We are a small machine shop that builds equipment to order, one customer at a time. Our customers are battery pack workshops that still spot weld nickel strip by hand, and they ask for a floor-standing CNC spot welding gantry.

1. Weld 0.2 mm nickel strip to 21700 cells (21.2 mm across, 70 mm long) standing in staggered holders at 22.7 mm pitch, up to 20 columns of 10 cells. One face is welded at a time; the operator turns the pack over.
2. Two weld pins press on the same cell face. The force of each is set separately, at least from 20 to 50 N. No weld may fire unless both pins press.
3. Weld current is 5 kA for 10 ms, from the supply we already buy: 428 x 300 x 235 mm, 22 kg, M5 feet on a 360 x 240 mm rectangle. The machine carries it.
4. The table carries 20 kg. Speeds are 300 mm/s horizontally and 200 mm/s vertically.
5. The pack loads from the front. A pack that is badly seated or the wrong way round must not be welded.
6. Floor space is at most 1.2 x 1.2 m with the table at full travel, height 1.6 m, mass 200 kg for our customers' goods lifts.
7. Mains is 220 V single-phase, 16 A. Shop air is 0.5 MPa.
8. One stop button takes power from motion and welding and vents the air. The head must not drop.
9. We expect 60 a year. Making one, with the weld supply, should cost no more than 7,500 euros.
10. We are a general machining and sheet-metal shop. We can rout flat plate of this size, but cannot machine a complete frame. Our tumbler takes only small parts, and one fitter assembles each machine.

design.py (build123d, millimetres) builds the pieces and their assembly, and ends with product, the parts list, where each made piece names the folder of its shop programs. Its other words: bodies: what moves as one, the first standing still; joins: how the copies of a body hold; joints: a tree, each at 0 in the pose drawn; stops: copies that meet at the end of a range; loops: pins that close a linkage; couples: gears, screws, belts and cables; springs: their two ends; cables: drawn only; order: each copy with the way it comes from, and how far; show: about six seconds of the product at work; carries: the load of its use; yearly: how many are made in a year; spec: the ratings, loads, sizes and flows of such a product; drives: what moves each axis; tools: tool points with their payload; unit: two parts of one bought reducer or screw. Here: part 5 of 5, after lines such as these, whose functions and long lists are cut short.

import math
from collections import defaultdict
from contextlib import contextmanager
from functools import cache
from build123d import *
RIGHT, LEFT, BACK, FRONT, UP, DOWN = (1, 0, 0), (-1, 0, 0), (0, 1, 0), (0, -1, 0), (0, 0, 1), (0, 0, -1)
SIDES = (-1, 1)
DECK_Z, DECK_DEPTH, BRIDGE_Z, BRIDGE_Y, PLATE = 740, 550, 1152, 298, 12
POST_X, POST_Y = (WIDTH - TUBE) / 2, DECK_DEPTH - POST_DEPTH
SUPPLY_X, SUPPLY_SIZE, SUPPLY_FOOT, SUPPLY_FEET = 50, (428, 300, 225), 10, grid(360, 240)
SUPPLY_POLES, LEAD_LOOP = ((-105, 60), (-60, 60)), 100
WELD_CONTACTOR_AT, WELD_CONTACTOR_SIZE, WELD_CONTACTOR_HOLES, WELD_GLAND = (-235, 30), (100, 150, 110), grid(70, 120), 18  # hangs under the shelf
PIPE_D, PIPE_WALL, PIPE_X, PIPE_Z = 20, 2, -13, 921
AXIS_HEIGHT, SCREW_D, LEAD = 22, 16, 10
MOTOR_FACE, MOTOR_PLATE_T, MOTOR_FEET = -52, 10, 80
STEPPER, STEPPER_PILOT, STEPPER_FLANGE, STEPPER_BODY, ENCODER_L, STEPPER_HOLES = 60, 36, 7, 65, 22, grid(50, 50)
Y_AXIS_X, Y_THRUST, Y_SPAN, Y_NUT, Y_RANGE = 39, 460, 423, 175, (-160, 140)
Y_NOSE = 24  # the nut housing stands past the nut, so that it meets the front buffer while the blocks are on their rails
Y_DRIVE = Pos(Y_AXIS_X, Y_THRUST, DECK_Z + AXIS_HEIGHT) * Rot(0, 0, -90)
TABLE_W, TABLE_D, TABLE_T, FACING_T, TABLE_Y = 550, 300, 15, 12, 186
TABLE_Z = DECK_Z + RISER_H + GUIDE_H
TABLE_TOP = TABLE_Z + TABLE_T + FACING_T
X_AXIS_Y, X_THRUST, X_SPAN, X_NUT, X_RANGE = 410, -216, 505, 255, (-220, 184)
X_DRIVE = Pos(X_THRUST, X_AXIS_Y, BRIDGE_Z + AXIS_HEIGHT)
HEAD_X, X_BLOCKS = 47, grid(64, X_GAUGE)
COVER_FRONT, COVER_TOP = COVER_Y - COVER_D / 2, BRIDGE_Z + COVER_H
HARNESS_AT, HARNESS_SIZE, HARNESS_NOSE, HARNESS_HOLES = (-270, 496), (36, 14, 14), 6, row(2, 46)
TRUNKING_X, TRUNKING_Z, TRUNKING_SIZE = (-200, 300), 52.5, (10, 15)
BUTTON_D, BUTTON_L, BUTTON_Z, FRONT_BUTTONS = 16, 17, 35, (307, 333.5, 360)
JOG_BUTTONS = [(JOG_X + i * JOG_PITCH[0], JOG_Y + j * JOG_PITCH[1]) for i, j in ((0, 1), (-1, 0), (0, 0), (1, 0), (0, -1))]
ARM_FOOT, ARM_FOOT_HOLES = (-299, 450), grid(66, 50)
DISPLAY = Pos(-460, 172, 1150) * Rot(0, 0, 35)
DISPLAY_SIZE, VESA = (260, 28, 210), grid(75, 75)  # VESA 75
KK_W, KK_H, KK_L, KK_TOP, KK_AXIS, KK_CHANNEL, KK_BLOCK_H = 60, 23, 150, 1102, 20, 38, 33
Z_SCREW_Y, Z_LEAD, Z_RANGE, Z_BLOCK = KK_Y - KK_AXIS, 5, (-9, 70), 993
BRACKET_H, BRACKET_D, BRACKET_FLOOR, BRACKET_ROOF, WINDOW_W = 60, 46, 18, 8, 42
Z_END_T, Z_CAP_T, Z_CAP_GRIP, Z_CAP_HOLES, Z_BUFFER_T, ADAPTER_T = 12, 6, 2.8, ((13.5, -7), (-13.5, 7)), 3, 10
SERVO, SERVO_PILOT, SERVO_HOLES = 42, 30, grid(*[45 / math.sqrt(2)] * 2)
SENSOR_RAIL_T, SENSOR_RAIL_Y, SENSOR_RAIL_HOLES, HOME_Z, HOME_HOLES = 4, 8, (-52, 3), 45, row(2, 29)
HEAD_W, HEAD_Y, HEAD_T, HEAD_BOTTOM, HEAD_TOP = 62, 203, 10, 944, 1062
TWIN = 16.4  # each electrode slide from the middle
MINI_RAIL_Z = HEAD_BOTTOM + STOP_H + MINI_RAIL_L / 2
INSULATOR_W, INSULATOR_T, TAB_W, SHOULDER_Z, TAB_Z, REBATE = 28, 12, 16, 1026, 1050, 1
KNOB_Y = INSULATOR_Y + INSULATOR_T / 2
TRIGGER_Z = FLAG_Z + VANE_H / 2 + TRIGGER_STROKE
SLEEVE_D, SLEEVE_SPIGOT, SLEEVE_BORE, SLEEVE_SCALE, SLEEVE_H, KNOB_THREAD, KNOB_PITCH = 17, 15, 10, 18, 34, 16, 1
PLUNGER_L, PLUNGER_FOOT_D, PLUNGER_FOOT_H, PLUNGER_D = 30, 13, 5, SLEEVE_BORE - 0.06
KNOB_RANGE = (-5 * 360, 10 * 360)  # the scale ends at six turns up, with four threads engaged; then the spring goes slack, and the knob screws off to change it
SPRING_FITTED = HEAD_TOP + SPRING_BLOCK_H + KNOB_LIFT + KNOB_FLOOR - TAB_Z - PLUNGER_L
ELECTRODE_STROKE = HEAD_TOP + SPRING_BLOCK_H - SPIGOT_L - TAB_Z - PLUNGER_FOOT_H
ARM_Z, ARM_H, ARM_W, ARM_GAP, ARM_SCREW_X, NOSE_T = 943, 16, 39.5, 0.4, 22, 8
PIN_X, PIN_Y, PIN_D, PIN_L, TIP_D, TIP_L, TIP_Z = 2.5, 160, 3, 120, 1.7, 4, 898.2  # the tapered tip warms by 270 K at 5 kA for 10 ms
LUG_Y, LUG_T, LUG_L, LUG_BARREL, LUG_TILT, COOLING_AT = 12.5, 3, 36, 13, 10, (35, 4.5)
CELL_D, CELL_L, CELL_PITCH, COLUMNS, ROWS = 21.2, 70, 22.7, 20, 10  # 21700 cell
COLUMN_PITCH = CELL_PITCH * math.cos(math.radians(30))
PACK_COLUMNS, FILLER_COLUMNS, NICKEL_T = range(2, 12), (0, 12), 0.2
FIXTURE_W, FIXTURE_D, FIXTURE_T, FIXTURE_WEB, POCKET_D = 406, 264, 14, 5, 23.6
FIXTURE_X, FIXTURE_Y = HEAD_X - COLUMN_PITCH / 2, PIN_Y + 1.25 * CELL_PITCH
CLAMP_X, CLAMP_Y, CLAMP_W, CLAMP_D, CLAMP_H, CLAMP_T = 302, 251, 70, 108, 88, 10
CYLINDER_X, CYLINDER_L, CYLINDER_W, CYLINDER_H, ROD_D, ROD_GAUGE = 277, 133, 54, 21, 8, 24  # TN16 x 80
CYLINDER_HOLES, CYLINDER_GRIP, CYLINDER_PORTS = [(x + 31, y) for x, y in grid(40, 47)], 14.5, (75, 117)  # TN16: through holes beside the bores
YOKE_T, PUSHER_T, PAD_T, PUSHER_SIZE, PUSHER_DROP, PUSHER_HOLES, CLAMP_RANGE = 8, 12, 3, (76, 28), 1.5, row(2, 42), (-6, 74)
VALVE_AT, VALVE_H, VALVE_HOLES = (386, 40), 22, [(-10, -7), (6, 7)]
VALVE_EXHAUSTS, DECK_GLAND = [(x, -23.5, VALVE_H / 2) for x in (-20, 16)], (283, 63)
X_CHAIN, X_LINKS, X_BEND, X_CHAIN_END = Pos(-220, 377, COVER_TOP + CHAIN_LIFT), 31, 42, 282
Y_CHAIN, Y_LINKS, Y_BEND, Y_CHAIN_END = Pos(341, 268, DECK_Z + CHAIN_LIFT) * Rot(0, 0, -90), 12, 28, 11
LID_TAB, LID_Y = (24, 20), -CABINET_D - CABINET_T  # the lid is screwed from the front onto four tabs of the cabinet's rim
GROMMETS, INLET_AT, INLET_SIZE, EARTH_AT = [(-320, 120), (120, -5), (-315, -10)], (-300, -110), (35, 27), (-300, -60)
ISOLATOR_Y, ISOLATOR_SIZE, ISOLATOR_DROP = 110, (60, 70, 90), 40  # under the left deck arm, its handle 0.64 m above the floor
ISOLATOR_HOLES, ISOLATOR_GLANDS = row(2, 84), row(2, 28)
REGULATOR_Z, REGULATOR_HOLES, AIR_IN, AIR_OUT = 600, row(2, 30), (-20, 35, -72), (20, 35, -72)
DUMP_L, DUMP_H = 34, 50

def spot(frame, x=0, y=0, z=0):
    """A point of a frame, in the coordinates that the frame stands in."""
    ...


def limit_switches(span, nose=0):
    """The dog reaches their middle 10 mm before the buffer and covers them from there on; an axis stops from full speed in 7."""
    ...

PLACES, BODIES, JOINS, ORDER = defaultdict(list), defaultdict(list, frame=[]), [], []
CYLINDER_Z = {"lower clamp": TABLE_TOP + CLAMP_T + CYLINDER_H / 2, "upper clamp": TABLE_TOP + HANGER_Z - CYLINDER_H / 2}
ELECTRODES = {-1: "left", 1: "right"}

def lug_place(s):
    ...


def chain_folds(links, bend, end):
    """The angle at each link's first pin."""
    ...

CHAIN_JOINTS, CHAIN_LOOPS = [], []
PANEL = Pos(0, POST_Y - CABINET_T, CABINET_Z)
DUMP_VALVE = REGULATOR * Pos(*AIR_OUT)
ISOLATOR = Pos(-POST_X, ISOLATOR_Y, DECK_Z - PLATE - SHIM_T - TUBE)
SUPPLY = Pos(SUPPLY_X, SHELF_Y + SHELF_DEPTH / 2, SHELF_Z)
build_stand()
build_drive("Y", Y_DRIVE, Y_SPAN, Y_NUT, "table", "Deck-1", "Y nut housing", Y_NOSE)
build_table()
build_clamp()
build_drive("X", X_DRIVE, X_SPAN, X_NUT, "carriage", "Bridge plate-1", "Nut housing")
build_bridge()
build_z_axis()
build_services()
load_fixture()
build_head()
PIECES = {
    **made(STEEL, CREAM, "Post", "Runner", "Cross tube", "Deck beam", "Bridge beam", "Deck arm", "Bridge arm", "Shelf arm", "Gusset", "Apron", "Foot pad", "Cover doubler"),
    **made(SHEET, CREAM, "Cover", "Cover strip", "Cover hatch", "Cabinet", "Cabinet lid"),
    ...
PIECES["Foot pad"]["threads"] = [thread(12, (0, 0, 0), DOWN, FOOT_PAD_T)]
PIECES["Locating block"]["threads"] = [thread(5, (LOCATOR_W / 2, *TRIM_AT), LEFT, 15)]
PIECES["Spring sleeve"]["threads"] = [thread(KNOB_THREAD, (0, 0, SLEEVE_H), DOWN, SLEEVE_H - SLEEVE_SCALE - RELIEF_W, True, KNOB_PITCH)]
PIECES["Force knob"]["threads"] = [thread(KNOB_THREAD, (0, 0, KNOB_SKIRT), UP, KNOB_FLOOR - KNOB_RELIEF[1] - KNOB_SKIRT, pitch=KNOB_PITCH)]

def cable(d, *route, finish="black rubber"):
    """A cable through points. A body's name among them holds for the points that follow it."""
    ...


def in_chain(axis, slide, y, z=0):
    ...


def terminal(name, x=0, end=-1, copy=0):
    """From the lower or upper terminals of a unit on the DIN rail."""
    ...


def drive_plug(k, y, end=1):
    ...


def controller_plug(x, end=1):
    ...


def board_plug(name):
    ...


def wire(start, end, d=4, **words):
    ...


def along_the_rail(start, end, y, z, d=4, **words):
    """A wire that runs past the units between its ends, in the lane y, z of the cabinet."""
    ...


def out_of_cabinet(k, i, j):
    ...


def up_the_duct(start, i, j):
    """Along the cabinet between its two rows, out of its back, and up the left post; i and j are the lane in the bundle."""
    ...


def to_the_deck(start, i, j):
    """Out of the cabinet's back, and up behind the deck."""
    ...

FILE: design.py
def to_the_carriage(start, lane):
    """Round the X motor, out of the cover's slot, and through the X chain."""
    z = BRIDGE_Z + 32 + 8 * lane
    return [*up_the_duct(start, -1.5, lane), (-352, 466, z), (-365, 440, z), (-365, 384, z), (-345, 356, z), (-292, 342, z), (-258 - 7 * lane, 318, 1181),
            (-259 - 7 * lane, 296, 1188), (-262 - 7 * lane, 290, 1212), (-272 - 6 * lane, 310, 1233), (-274 - 6 * lane, 360 + 5 * lane, 1233), *in_chain("X", "carriage", 8 * lane)]


def weld_lead(s, beside=0):
    """From a lug's barrel over the pipe, on which it slides, and down in a loop that pays out the X travel."""
    x, y = SUPPLY_X + SUPPLY_POLES[s > 0][0], DECK_DEPTH + 22 + 9 * s + beside
    free = [(-50, 325, 955), (-105, 385, 950)] if s < 0 else [(92, 335, 948), (-20, 385, 950)]
    upper = [spot(lug_place(s), LUG_L + 14, 0, LUG_BARREL / 2 + 3), (HEAD_X + s * 62, 268, 952 - 4 * s), *free, (x - 65, POST_Y - 11, PIPE_Z + 20), (x - 80, 510, 918)]
    upper = [(i, j, z + beside) for i, j, z in upper]
    loop = [(x - LEAD_LOOP, y - 5, 830), (x - LEAD_LOOP, y, 760), (x - LEAD_LOOP / 2, y, 760 - LEAD_LOOP / 2), (x, y, 760)]
    return [f"{ELECTRODES[s]} electrode", *upper[:3], "frame", *upper[3:], *loop]


def wiring():
    lead = lambda frame, x: [spot(frame, MOTOR_FACE + x, STEPPER / 2 + out, 14) for out in (24, 8)]
    switch = lambda frame, x, y: [spot(frame, -30, 48, 4), spot(frame, -10, 41, 0), spot(frame, 18, 41, -1), *[spot(frame, 64, 41, -3), spot(frame, 98, 38, -19.5)] * (x > 100),
                                  spot(frame, x - 18, y + 2, -15), spot(frame, x - 13, y + 2, -18)]
    plug_x, motor_z = HEAD_X - SERVO / 2 - 6, KK_TOP + BRACKET_H + ADAPTER_T
    inlet = [spot(PANEL, INLET_AT[0], y, INLET_AT[1]) for y in (-24, -40)]
    weld_gland = lambda i, j: spot(PLACES["Weld contactor"][0], i * (WELD_CONTACTOR_SIZE[0] / 2 + WELD_GLAND), j * (WELD_CONTACTOR_SIZE[1] / 2 + WELD_GLAND), -WELD_CONTACTOR_SIZE[2] / 2)
    earth = [spot(PANEL, EARTH_AT[0] + 4, y, EARTH_AT[1]) for y in (-1, -16)]
    branch, harness, trunking = DUMP_VALVE * Pos(DUMP_L + 10, 0, 0), PLACES["Harness plug"][0], PLACES["Trunking"][0]
    to_socket = lambda y: [spot(harness, -34, y, 14), spot(harness, -HARNESS_SIZE[0] / 2, y, 10)]
    from_plug = lambda x: [spot(harness, x, 0, 2 * HARNESS_SIZE[2] + z) for z in (0, 6)]
    behind_rails = lambda lane, z: [*from_plug(4 - 7 * lane), spot(trunking, TRUNKING_X[0] - 35, -1, 4 * lane - 5), *[spot(trunking, x, 0, 4.1 * lane) for x in TRUNKING_X],
                                    spot(trunking, TRUNKING_X[1] + 24, -1, 4 * lane - 1), (352, 470, BRIDGE_Z + z + 12), (350, 410, BRIDGE_Z + z)]
    buttons = behind_rails(-1, 26)
    to_main_switch = lambda s: [*out_of_cabinet(2, 0.6 * s, 0.7), (-300 + 5 * s, 498, 440), (-275 + 5 * s, 505, 550), (-285 + 5 * s, 430, 630), (-268 + 6 * s, 190, 637),
                                *[spot(ISOLATOR, ISOLATOR_SIZE[0] / 2 + out, ISOLATOR_GLANDS[s < 0] + y, -ISOLATOR_DROP) for out, y in ((50, 6), (18, 0))]]
    cables = [
        # Mains: out to the main switch and back, then to both breakers
        cable(8, *inlet, spot(PANEL, -328, -50, -65), spot(PANEL, -322, -32, -14), *to_main_switch(-1)),
        cable(8, *terminal("Weld breaker", -6), spot(PANEL, -262, -42, 6), spot(PANEL, -298, -34, 0), *to_main_switch(1)), wire(terminal("Weld breaker", 8), terminal("Breaker", 8)),
        cable(8, *terminal("Weld breaker", 0, 1), spot(PANEL, -250, -22, 135), spot(PANEL, -256, -20, 30), spot(PANEL, -275, -28, -22), spot(PANEL, -306, -32, -18),
              *out_of_cabinet(2, 0, -0.7), (-300, 540, 410), (-270, 575, 590), (-242, 620, 690), (-235, 662, 715), weld_gland(0, -1)),
        cable(8, weld_gland(0, 1), (-228, 915, 721), (-180, 952, 735), (-115, 962, 775), *[spot(SUPPLY, -154, SUPPLY_SIZE[1] / 2 + out, 47) for out in (25, -16)]),
        # Earth: to the cabinet's lug, and on to the earth block, the filter, both supplies, the left post and the lid
        wire(inlet, earth, 3, finish="green plastic"), along_the_rail(earth, terminal("Earth block", -8), -14, -4, 3, finish="green plastic"),
        *[along_the_rail(terminal("Earth block", 8 - 5 * k), terminal(name, x), -8 - 4 * k, 6 - 4 * k, 3, finish="green plastic")
          for k, (name, x) in enumerate((("Mains filter", 18), ("Logic supply", 10), ("Motor supply", -20)))],
        cable(3, *earth, spot(PANEL, -345, -30, 60), *out_of_cabinet(0, 0, -2), (-330, 540, 560), (-360, 575, 580),
              (4 - POST_X, DECK_DEPTH + 1, REGULATOR_Z + REGULATOR_HOLES[0]), finish="green plastic"),
        cable(3, *earth, spot(PANEL, -350, -50, -150), spot(PANEL, -360, -90, 40), spot(PANEL, -262, -115, -20),
              *[spot(PANEL, EARTH_AT[0] + x, LID_Y + y, EARTH_AT[1]) for x, y in ((24, 4), (4.5, 0.8))], finish="green plastic"),
        # Supplies, both contactors in the 48 V line, and the safety relay's leads to their coils and to the drives' enable inputs
        wire(terminal("Breaker", 0, 1), terminal("Mains filter", 0, 1)), wire(terminal("Mains filter"), terminal("Logic supply", -8)),
        along_the_rail(terminal("Mains filter", -12), terminal("Motor supply", -32), -22, -8),
        wire(terminal("Motor supply", 36, 1), terminal("Contactor", 0, 1)), wire(terminal("Contactor"), terminal("Contactor", 0, copy=1)),
        *[along_the_rail(terminal("Contactor", 12, 1, k), terminal("Safety relay", -6, 1), -20 + 6 * k, 150) for k in (0, 1)],
        along_the_rail(terminal("Safety relay", -8), drive_plug(2, 26), -60, -8, 3), *[wire(drive_plug(k + 1, 26), drive_plug(k, 26), 3) for k in (0, 1)],
        along_the_rail(terminal("Logic supply", 0, 1), terminal("Terminal row", 0, 1), -40, 163),
        wire(terminal("Safety relay", 0, 1), terminal("Terminal row", -40, 1)),
        wire(terminal("Terminal row", -40), controller_plug(68)), wire(terminal("Terminal row", -20), board_plug("supply")), wire(terminal("Safety relay", 8), board_plug("safety")),
        wire(controller_plug(60, -1), board_plug("controller")),
        *[along_the_rail(terminal("Contactor", -6 - 5 * k, copy=1), drive_plug(k, 14), -26 + 5 * k, -12) for k in range(3)],
        *[wire(controller_plug(-30 - 15 * k, -1), drive_plug(k, 60 - 15 * k, -1)) for k in range(3)],
        # Y motor, encoder and limit switches; seat switches; both valves; weld trigger
        cable(6, *to_the_deck(drive_plug(0, 60), 0, 1), (118, 568, 774), *lead(Y_DRIVE, -54)),
        cable(5, *to_the_deck(drive_plug(0, 38), 0, 0), (116, 586, 768), *lead(Y_DRIVE, -76)),
        *[cable(2.5, *to_the_deck(controller_plug(40 + 10 * k), 1, k), (122, 545, 760), (100, 512, 767), *switch(Y_DRIVE, *at)) for k, at in enumerate(limit_switches(Y_SPAN, Y_NOSE))],
        cable(3, *to_the_deck(controller_plug(30), -1, 0), (140, 574, 752), (250, 545, 746), (318, 490, 744), (332, 350, 749), *in_chain("Y", "table", -9),
              (331, 310, 810), (322, 326, 823), (290, 333, 823), (175, 333, 823), spot(PLACES["Seat switch"][1], 13, 11, 5)),
        cable(3, "table", spot(PLACES["Seat switch"][1], -13, 11, 5), (Y_AXIS_X, 331, TABLE_TOP + 2), spot(PLACES["Seat switch"][0], 13, 11, 5)),
        cable(3, "table", spot(PLACES["Seat switch"][0], -13, 11, 5), (-110, 332, TABLE_TOP + 2), (-200, 332.5, TABLE_TOP + 2), (-217, 316, TABLE_TOP + 2),
              (-215, 292, TABLE_TOP + 2), (-200, 277, TABLE_TOP + 4), spot(PLACES["Seat switch"][2], 0, 14, 5)),
        cable(4, *board_plug("valve"), spot(PANEL, 135, -40, -14), *out_of_cabinet(1, -1, -1), (150, 560, 470), (300, 620, 600), spot(DUMP_VALVE, 0, 8, DUMP_H + 50),
              *[spot(DUMP_VALVE, DUMP_L / 2, 0, DUMP_H + out) for out in (16, 0)]),
        cable(4, *to_the_deck(board_plug("valve"), 1, -1), (240, 560, 750), (270, 500, 744), (275, 130, 744), (280, 82, 764), (*DECK_GLAND, 744), (*DECK_GLAND, 712),
              (330, 70, 664), (410, 76, 666), (422, 72, 735), (VALVE_AT[0] + 35, VALVE_AT[1] + 14, 751)),
        cable(4, *board_plug("trigger"), *out_of_cabinet(1, 0, -1), (110, 800, 620), (110, 950, 770), spot(SUPPLY, 60, 190, 32), spot(SUPPLY, 60, 162, 40)),
        cable(4, (110, 800, 620), (0, 796, 650), (-110, 790, 712), weld_gland(1, 0)),  # branches off to the weld contactor's coil and mirror contact
        # X motor, encoder and limit switches; display; buttons
        cable(6, *up_the_duct(drive_plug(1, 60), 0.5, 0), *lead(X_DRIVE, -54)),
        cable(5, *up_the_duct(drive_plug(1, 38), -0.5, 0), *lead(X_DRIVE, -76)),
        *[cable(2.5, *up_the_duct(controller_plug(-60 + 10 * k), 1.5, k), (-290, 468, 1178), *switch(X_DRIVE, *at)) for k, at in enumerate(limit_switches(X_SPAN))],
        cable(5, *up_the_duct(controller_plug(-30), 0.5, 1), *to_socket(-4)),
        cable(5, *from_plug(-12), (-290, 484, 1193), *[(ARM_FOOT[0], ARM_FOOT[1] + 22, COVER_TOP - z) for z in (12, 0)]),
        cable(4, spot(Pos(*ARM_FOOT, COVER_TOP), -24, 0, 40), (-345, 450, 1285), (-395, 428, 1310), (-425, 380, 1255), (-480, 260, 1110), spot(DISPLAY, 0, 55, -75), spot(DISPLAY, 0, DISPLAY_SIZE[1], -75)),
        cable(5, *up_the_duct(controller_plug(-15), -0.5, -1), *to_socket(4)), cable(5, *buttons),
        *[cable(2.5, buttons[-1], (x, y + 14, BRIDGE_Z + 41), (x, y + 4, COVER_TOP - BUTTON_L)) for x, y in JOG_BUTTONS],
        cable(2.5, buttons[-1], (330, 350, 1178), (320, 332, 1185), (FRONT_BUTTONS[0] + 5, COVER_FRONT + BUTTON_L, BRIDGE_Z + BUTTON_Z)),
        *[cable(4, *up_the_duct(terminal("Safety relay", 4 * k - 2), 0.5 + k, -1), *to_socket(1 - 2 * k)) for k in (0, 1)],
        *[cable(4, *behind_rails(k, 18 - 7 * k), *[(x, COVER_FRONT + BUTTON_L + y, BRIDGE_Z + BUTTON_Z) for y in (14, 0)]) for k, x in enumerate(FRONT_BUTTONS[1:])],
        # Z motor, encoder, and the head cable with its branches to the brake and three sensors
        cable(6, *to_the_carriage(drive_plug(2, 60), 1), (6, 368, 1300), (8, 322, 1265), (16, 285, 1222), (16, 268, 1200), (plug_x - 2, 252, 1194), (plug_x, Z_SCREW_Y - 2, motor_z + 40)),
        cable(6, *to_the_carriage(drive_plug(2, 38), 0), (10, 360, 1302), (16, 312, 1275), (12, 275, 1246), (-4, 255, 1226), (2, 241, 1218), (8, 238, 1236), (plug_x, Z_SCREW_Y - 2, motor_z + 83)),
        cable(5, *to_the_carriage(board_plug("head"), -1), (16, 352, 1304), (21, 306, 1270), (22, 274, 1236), finish="grey rubber"),
        cable(2.5, "carriage", (22, 274, 1236), (plug_x, Z_SCREW_Y + 10, motor_z + 52)),
        cable(2.5, "carriage", (22, 274, 1236), (22, 266, 1190), (2, 258, 1152), (-12, 252, 1115), (-2, 254, 1094), (1, 256, KK_TOP - KK_L / 2 + HOME_Z + 10.5)),
    ]
    for s, side in ELECTRODES.items():
        lug, pole = lug_place(s), SUPPLY_POLES[s > 0]
        nipple = Pos(HEAD_X + s * COOLING_AT[0], PIN_Y + COOLING_AT[1], ARM_Z + ARM_H / 2)
        cables += [
            cable(2.2, "carriage", (22, 274, 1236), (22, 263 + s, 1188), (3, 252 + s, 1152), "head", (-12, 232 + s, 1120), (8, 212 + s, 1102), (36, 203 + s, 1096),
                  (HEAD_X + 1.3 * s, KNOB_Y + 12, HEAD_TOP + 18), (HEAD_X + 1.5 * s, KNOB_Y + 12, HEAD_TOP + 2), (HEAD_X + 3 * s, KNOB_Y + 12, HEAD_TOP - 4),
                  (HEAD_X + 11 * s, HEAD_Y - 4, HEAD_TOP - 8), (HEAD_X + 14 * s, HEAD_Y - 3, TRIGGER_Z + 3)),
            cable(17, f"{side} electrode", spot(lug, LUG_L, 0, LUG_BARREL / 2 + 0.5), *weld_lead(s), spot(SUPPLY, pole[0], -SUPPLY_SIZE[1] / 2 - 30, pole[1] - 15)),
            cable(2.5, f"{side} electrode", spot(lug, 22, 0, LUG_BARREL + 0.5), spot(lug, 34, s * 8, LUG_BARREL + 4), *weld_lead(s, 10.5),
                  *[spot(SUPPLY, pole[0], y - SUPPLY_SIZE[1] / 2, pole[1] - z) for y, z in ((-17, 42), (2, 26))], finish="red plastic" if s < 0 else "black rubber"),
            cable(6, f"{side} electrode", spot(nipple, z=12), spot(nipple, s, 4, 20), spot(nipple, 7 * s, 24, 25), *weld_lead(s, 14)[:-2], (-90, 610 + 4 * s, 520),
                  (80, 630 + 4 * s, 400), (320, 655 + 4 * s, 490), spot(branch, -5, 55, 4 * s), spot(branch, 0, 18, 3.5 * s)),
        ]
    for s, port, valve_x in zip(SIDES, CYLINDER_PORTS, (-13, 10)):
        x, y, (low, high) = CYLINDER_X + port, CLAMP_Y + CYLINDER_W / 2 + 3.5, [z + 4 for z in CYLINDER_Z.values()]
        cables += [
            cable(4, *[(VALVE_AT[0] + valve_x, VALVE_AT[1] + out, DECK_Z + VALVE_H / 2) for out in (30.5, 50)], (402, 118 - 5 * s, 747), (407, 150, 718 - 4 * s), (407, 300, 718 - 4 * s),
                  (404, 340 + 6 * s, 747), (365, 352 + 6 * s, 750), (345 - 3 * s, 336, 750.5), *in_chain("Y", "table", -3 * s), (343 - 2 * s, 300, 818), (343 - 2 * s, 289, 829 - 2 * s),
                  (347, y, 831 - 3 * s), (x - 2, y, 833 - 3 * s), (x, y, low - 4.5)),
            cable(4, "table", (x, y, low + 4.5), (x, y, high - 4.5)),
        ]
    return cables + [cable(6, spot(branch, z=18), spot(branch, 3, -8, 50), (412, 400, 660), (412, 40, 690), (408, -14, 722), (390, -14, 748),
                           (VALVE_AT[0] - 2, VALVE_AT[1] - 36, DECK_Z + VALVE_H / 2), (VALVE_AT[0] - 2, VALVE_AT[1] - 23.5, DECK_Z + VALVE_H / 2))]


def joint(name, kind, on, moves, at, axis, span=None, **words):
    return {"name": name, "type": kind, "on": on, "moves": moves, "at": at, "axis": axis, **({"range": span} if span else {}), **words}


def show():
    steps, here = [], (0, 0)
    touch = TABLE_TOP + FIXTURE_WEB + CELL_L + NICKEL_T - TIP_Z
    chains = (("X", X_LINKS, X_BEND, X_CHAIN_END, 1), ("Y", Y_LINKS, Y_BEND, Y_CHAIN_END, -1))
    for columns, rows, lift in ((0, 0, 6), (0, 1, 45), (-8, 5, 6), (-8, 6, 45)):
        there = (columns * COLUMN_PITCH, -rows * CELL_PITCH)
        count = math.ceil(math.dist(here, there) / 8)
        for k in range(1, count + 1):
            move = {}
            for (axis, links, bend, end, sign), a, b in zip(chains, here, there):
                move[axis.lower()] = travel = round(a + (b - a) * k / count, 3)
                folds = zip(chain_folds(links, bend, end + sign * travel), chain_folds(links, bend, end))
                move |= {f"{axis} chain {n + 1}": round(now - drawn, 3) for n, (now, drawn) in enumerate(folds)}
            steps.append({"move": move, "seconds": 0.06, "steady": True})
        for z, press, seconds in ((touch, 0, 0.35), (touch - 3, 3, 0.15), (touch, 0, 0.15), (lift, 0, 0.35)):
            steps.append({"move": {"z": z, "left electrode": press, "right electrode": press}, "seconds": seconds})
        here = there
    return steps + [{"move": {name: CLAMP_RANGE[0] for name in CYLINDER_Z}, "seconds": 0.3}]


product = {
    "name": "Battery spot welding gantry",
    "yearly": 60,
    "pieces": PIECES,
    "bodies": BODIES,
    "joins": JOINS,
    "joints": [
        joint("y", "slide", "frame", "table", (Y_AXIS_X, TABLE_Y, TABLE_Z), BACK, Y_RANGE, after={"z": 30}),
        joint("x", "slide", "frame", "carriage", spot(X_DRIVE, X_NUT), RIGHT, X_RANGE, after={"z": 30}),
        joint("z", "slide", "carriage", "head", (HEAD_X, Z_SCREW_Y, Z_BLOCK), UP, Z_RANGE),
        joint("y screw", "hinge", "frame", "y screw", spot(Y_DRIVE), FRONT),
        joint("x screw", "hinge", "frame", "x screw", spot(X_DRIVE), RIGHT),
        joint("z screw", "hinge", "carriage", "z screw", (HEAD_X, Z_SCREW_Y, KK_TOP), UP),
        *[joint(f"{side} electrode", "slide", "head", f"{side} electrode", (HEAD_X + s * TWIN, HEAD_Y, MINI_RAIL_Z), UP, (0, ELECTRODE_STROKE)) for s, side in ELECTRODES.items()],
        *[joint(f"{side} knob", "screw", "head", f"{side} knob", (HEAD_X + s * TWIN, KNOB_Y, HEAD_TOP), UP, KNOB_RANGE, pitch=KNOB_PITCH, comes_out=True,
                holds_by=[f"Force spring-{k}", f"Force knob-{k}"]) for k, (s, side) in enumerate(ELECTRODES.items(), 1)],
        *[joint(name, "slide", "table", name, (CYLINDER_X, CLAMP_Y, z), LEFT, CLAMP_RANGE) for name, z in CYLINDER_Z.items()],
        joint("fixture", "slide", "table", "fixture", (FIXTURE_X, FIXTURE_Y, TABLE_TOP), FRONT, (0, 300), loose=True,
              after={"z": 30, **{name: CLAMP_RANGE[0] for name in CYLINDER_Z}}),
        *CHAIN_JOINTS,  # a drag chain folds one way only, down to its bend radius
    ],
    "loops": CHAIN_LOOPS,
    "stops": [stop for k, side in enumerate(ELECTRODES.values(), 1) for stop in (
        {"joint": f"{side} electrode", "at": 0, "between": [f"Mini block-{2 * k - 1}", "Stop bar-1"]},
        {"joint": f"{side} electrode", "at": ELECTRODE_STROKE, "between": [f"Plunger-{k}", f"Spring sleeve-{k}"]})],
    "couples": [
        {"follows": "y screw", "drive": "y", "ratio": 360 / LEAD, "between": ["Y ball screw-1", "Y ball nut-1"], "unit": True},
        {"follows": "x screw", "drive": "x", "ratio": -360 / LEAD, "between": ["X ball screw-1", "X ball nut-1"], "unit": True},
        {"follows": "z screw", "drive": "z", "ratio": -360 / Z_LEAD, "between": ["Z ball screw-1", "Z nut block-1"], "unit": True},
    ],
    "springs": [{"copy": f"Force spring-{k}", "from": [f"{side} electrode", (HEAD_X + s * TWIN, KNOB_Y, TAB_Z + PLUNGER_L)],
                 "to": [f"{side} knob", (HEAD_X + s * TWIN, KNOB_Y, TAB_Z + PLUNGER_L + SPRING_FITTED)]} for k, (s, side) in enumerate(ELECTRODES.items(), 1)],
    # Screws at 90%: the steppers give 0.7 N m at 1800 rpm and 2.2 at rest, the servo 0.32 and 0.95. Cylinders: two 16 mm bores at 0.5 and 0.7 MPa.
    "drives": [
        {"joint": "y", "by": ["Stepper-1", "Stepper rotor-1"], "rated": 400, "peak": 1200, "speed": 300, "brake": False},
        {"joint": "x", "by": ["Stepper-2", "Stepper rotor-2"], "rated": 400, "peak": 1200, "speed": 300, "brake": False},
        {"joint": "z", "by": ["Servo stator-1", "Servo rotor-1"], "rated": 360, "peak": 1070, "speed": 200, "brake": True},
        *[{"joint": name, "by": [f"Clamp cylinder-{k}", f"Cylinder rods-{k}"], "rated": 200, "peak": 280, "speed": 100} for k, name in enumerate(CYLINDER_Z, 1)],
    ],
    "tools": [{"on": "Head plate-1", "at": (HEAD_X, PIN_Y, TIP_Z), "payload_kg": 19},
              {"on": "Table facing-1", "at": (Y_AXIS_X, TABLE_Y, TABLE_TOP), "payload_kg": 20}],
    "carries": [{"on": ["Table facing-1"], "newtons": 200}],

    # 220 V, 16 A inlet, main switch: C10 breaker and weld contactor to the weld supply; C6 breaker and filter to the logic supply and the motor supply (3 A).
    #   Earth: inlet to the cabinet's lug; from there the lid, the left post and the earth block, which serves the rail, the filter and all three supplies.
    # 48 V 10 A, motor supply through two contactors in series: stepper drive 1 (Y motor and encoder cables), stepper drive 2 (X, up the duct),
    #   servo drive (Z motor and encoder cables, up the duct and through the X chain). Motor cores are 1 mm2, for 8 A peak.
    # 24 V 3.2 A, logic supply by the terminal row: controller, display, safety relay and interface board.
    #   Controller: step and direction to the drives, and their alarm lines back; inputs for STOP, SAFE, four limit switches, the Z home sensor, both trigger
    #     switches, the two seat switches at the back (in series) and the one at the side (all through the Y chain), start and jog buttons. Buttons and display part at the harness plug.
    #   On a limit switch an axis only creeps. Clamp and cycle need both seat switches at the back, each weld the one at the side too. Z stops and lifts if a trigger switch comes early or goes off again.
    #   Interface board: both trigger switches in; buzzer out; from SAFE the Z brake (0.3 A, in the head cable), clamp and dump valve (0.13 A each); from STOP the weld trigger and the weld contactor (0.13 A).
    #   Stop button (two channels): the safety relay drops STOP at once, and the controller brakes all axes and ends its program;
    #     0.2 s later its delayed contacts drop both motor contactors, the drives' enable and SAFE.
    #   Reset button, in series with the contactors' mirror contacts: restores power only; nothing moves before a new start, which homes the axes first.
    # 5 kA for 10 ms, weld supply: two 50 mm2 leads, lugs, arms, pins and the nickel strip; two thin wires sense the voltage.
    # Air, 0.5 MPa: shut-off valve, filter regulator, dump valve, clamp valve, two tubes in the Y chain, both cylinders; a needle valve meters air to cool the arms.
    "cables": wiring(),
    "order": ORDER,
    "show": show(),
    # The watts are those of drives and controls; the weld supply draws up to 1500 more through its own breaker.
    "spec": {"grams": 180000, "volts": 220, "watts": 600,
             "flows": [{"of": "air", "bar": 5, "in": spot(nipple, z=11), "out": spot(muffler, z=5), "bore": 1.5}
                       for nipple, muffler in zip(PLACES["Cooling nipple"], PLACES["Muffler"])]},
}
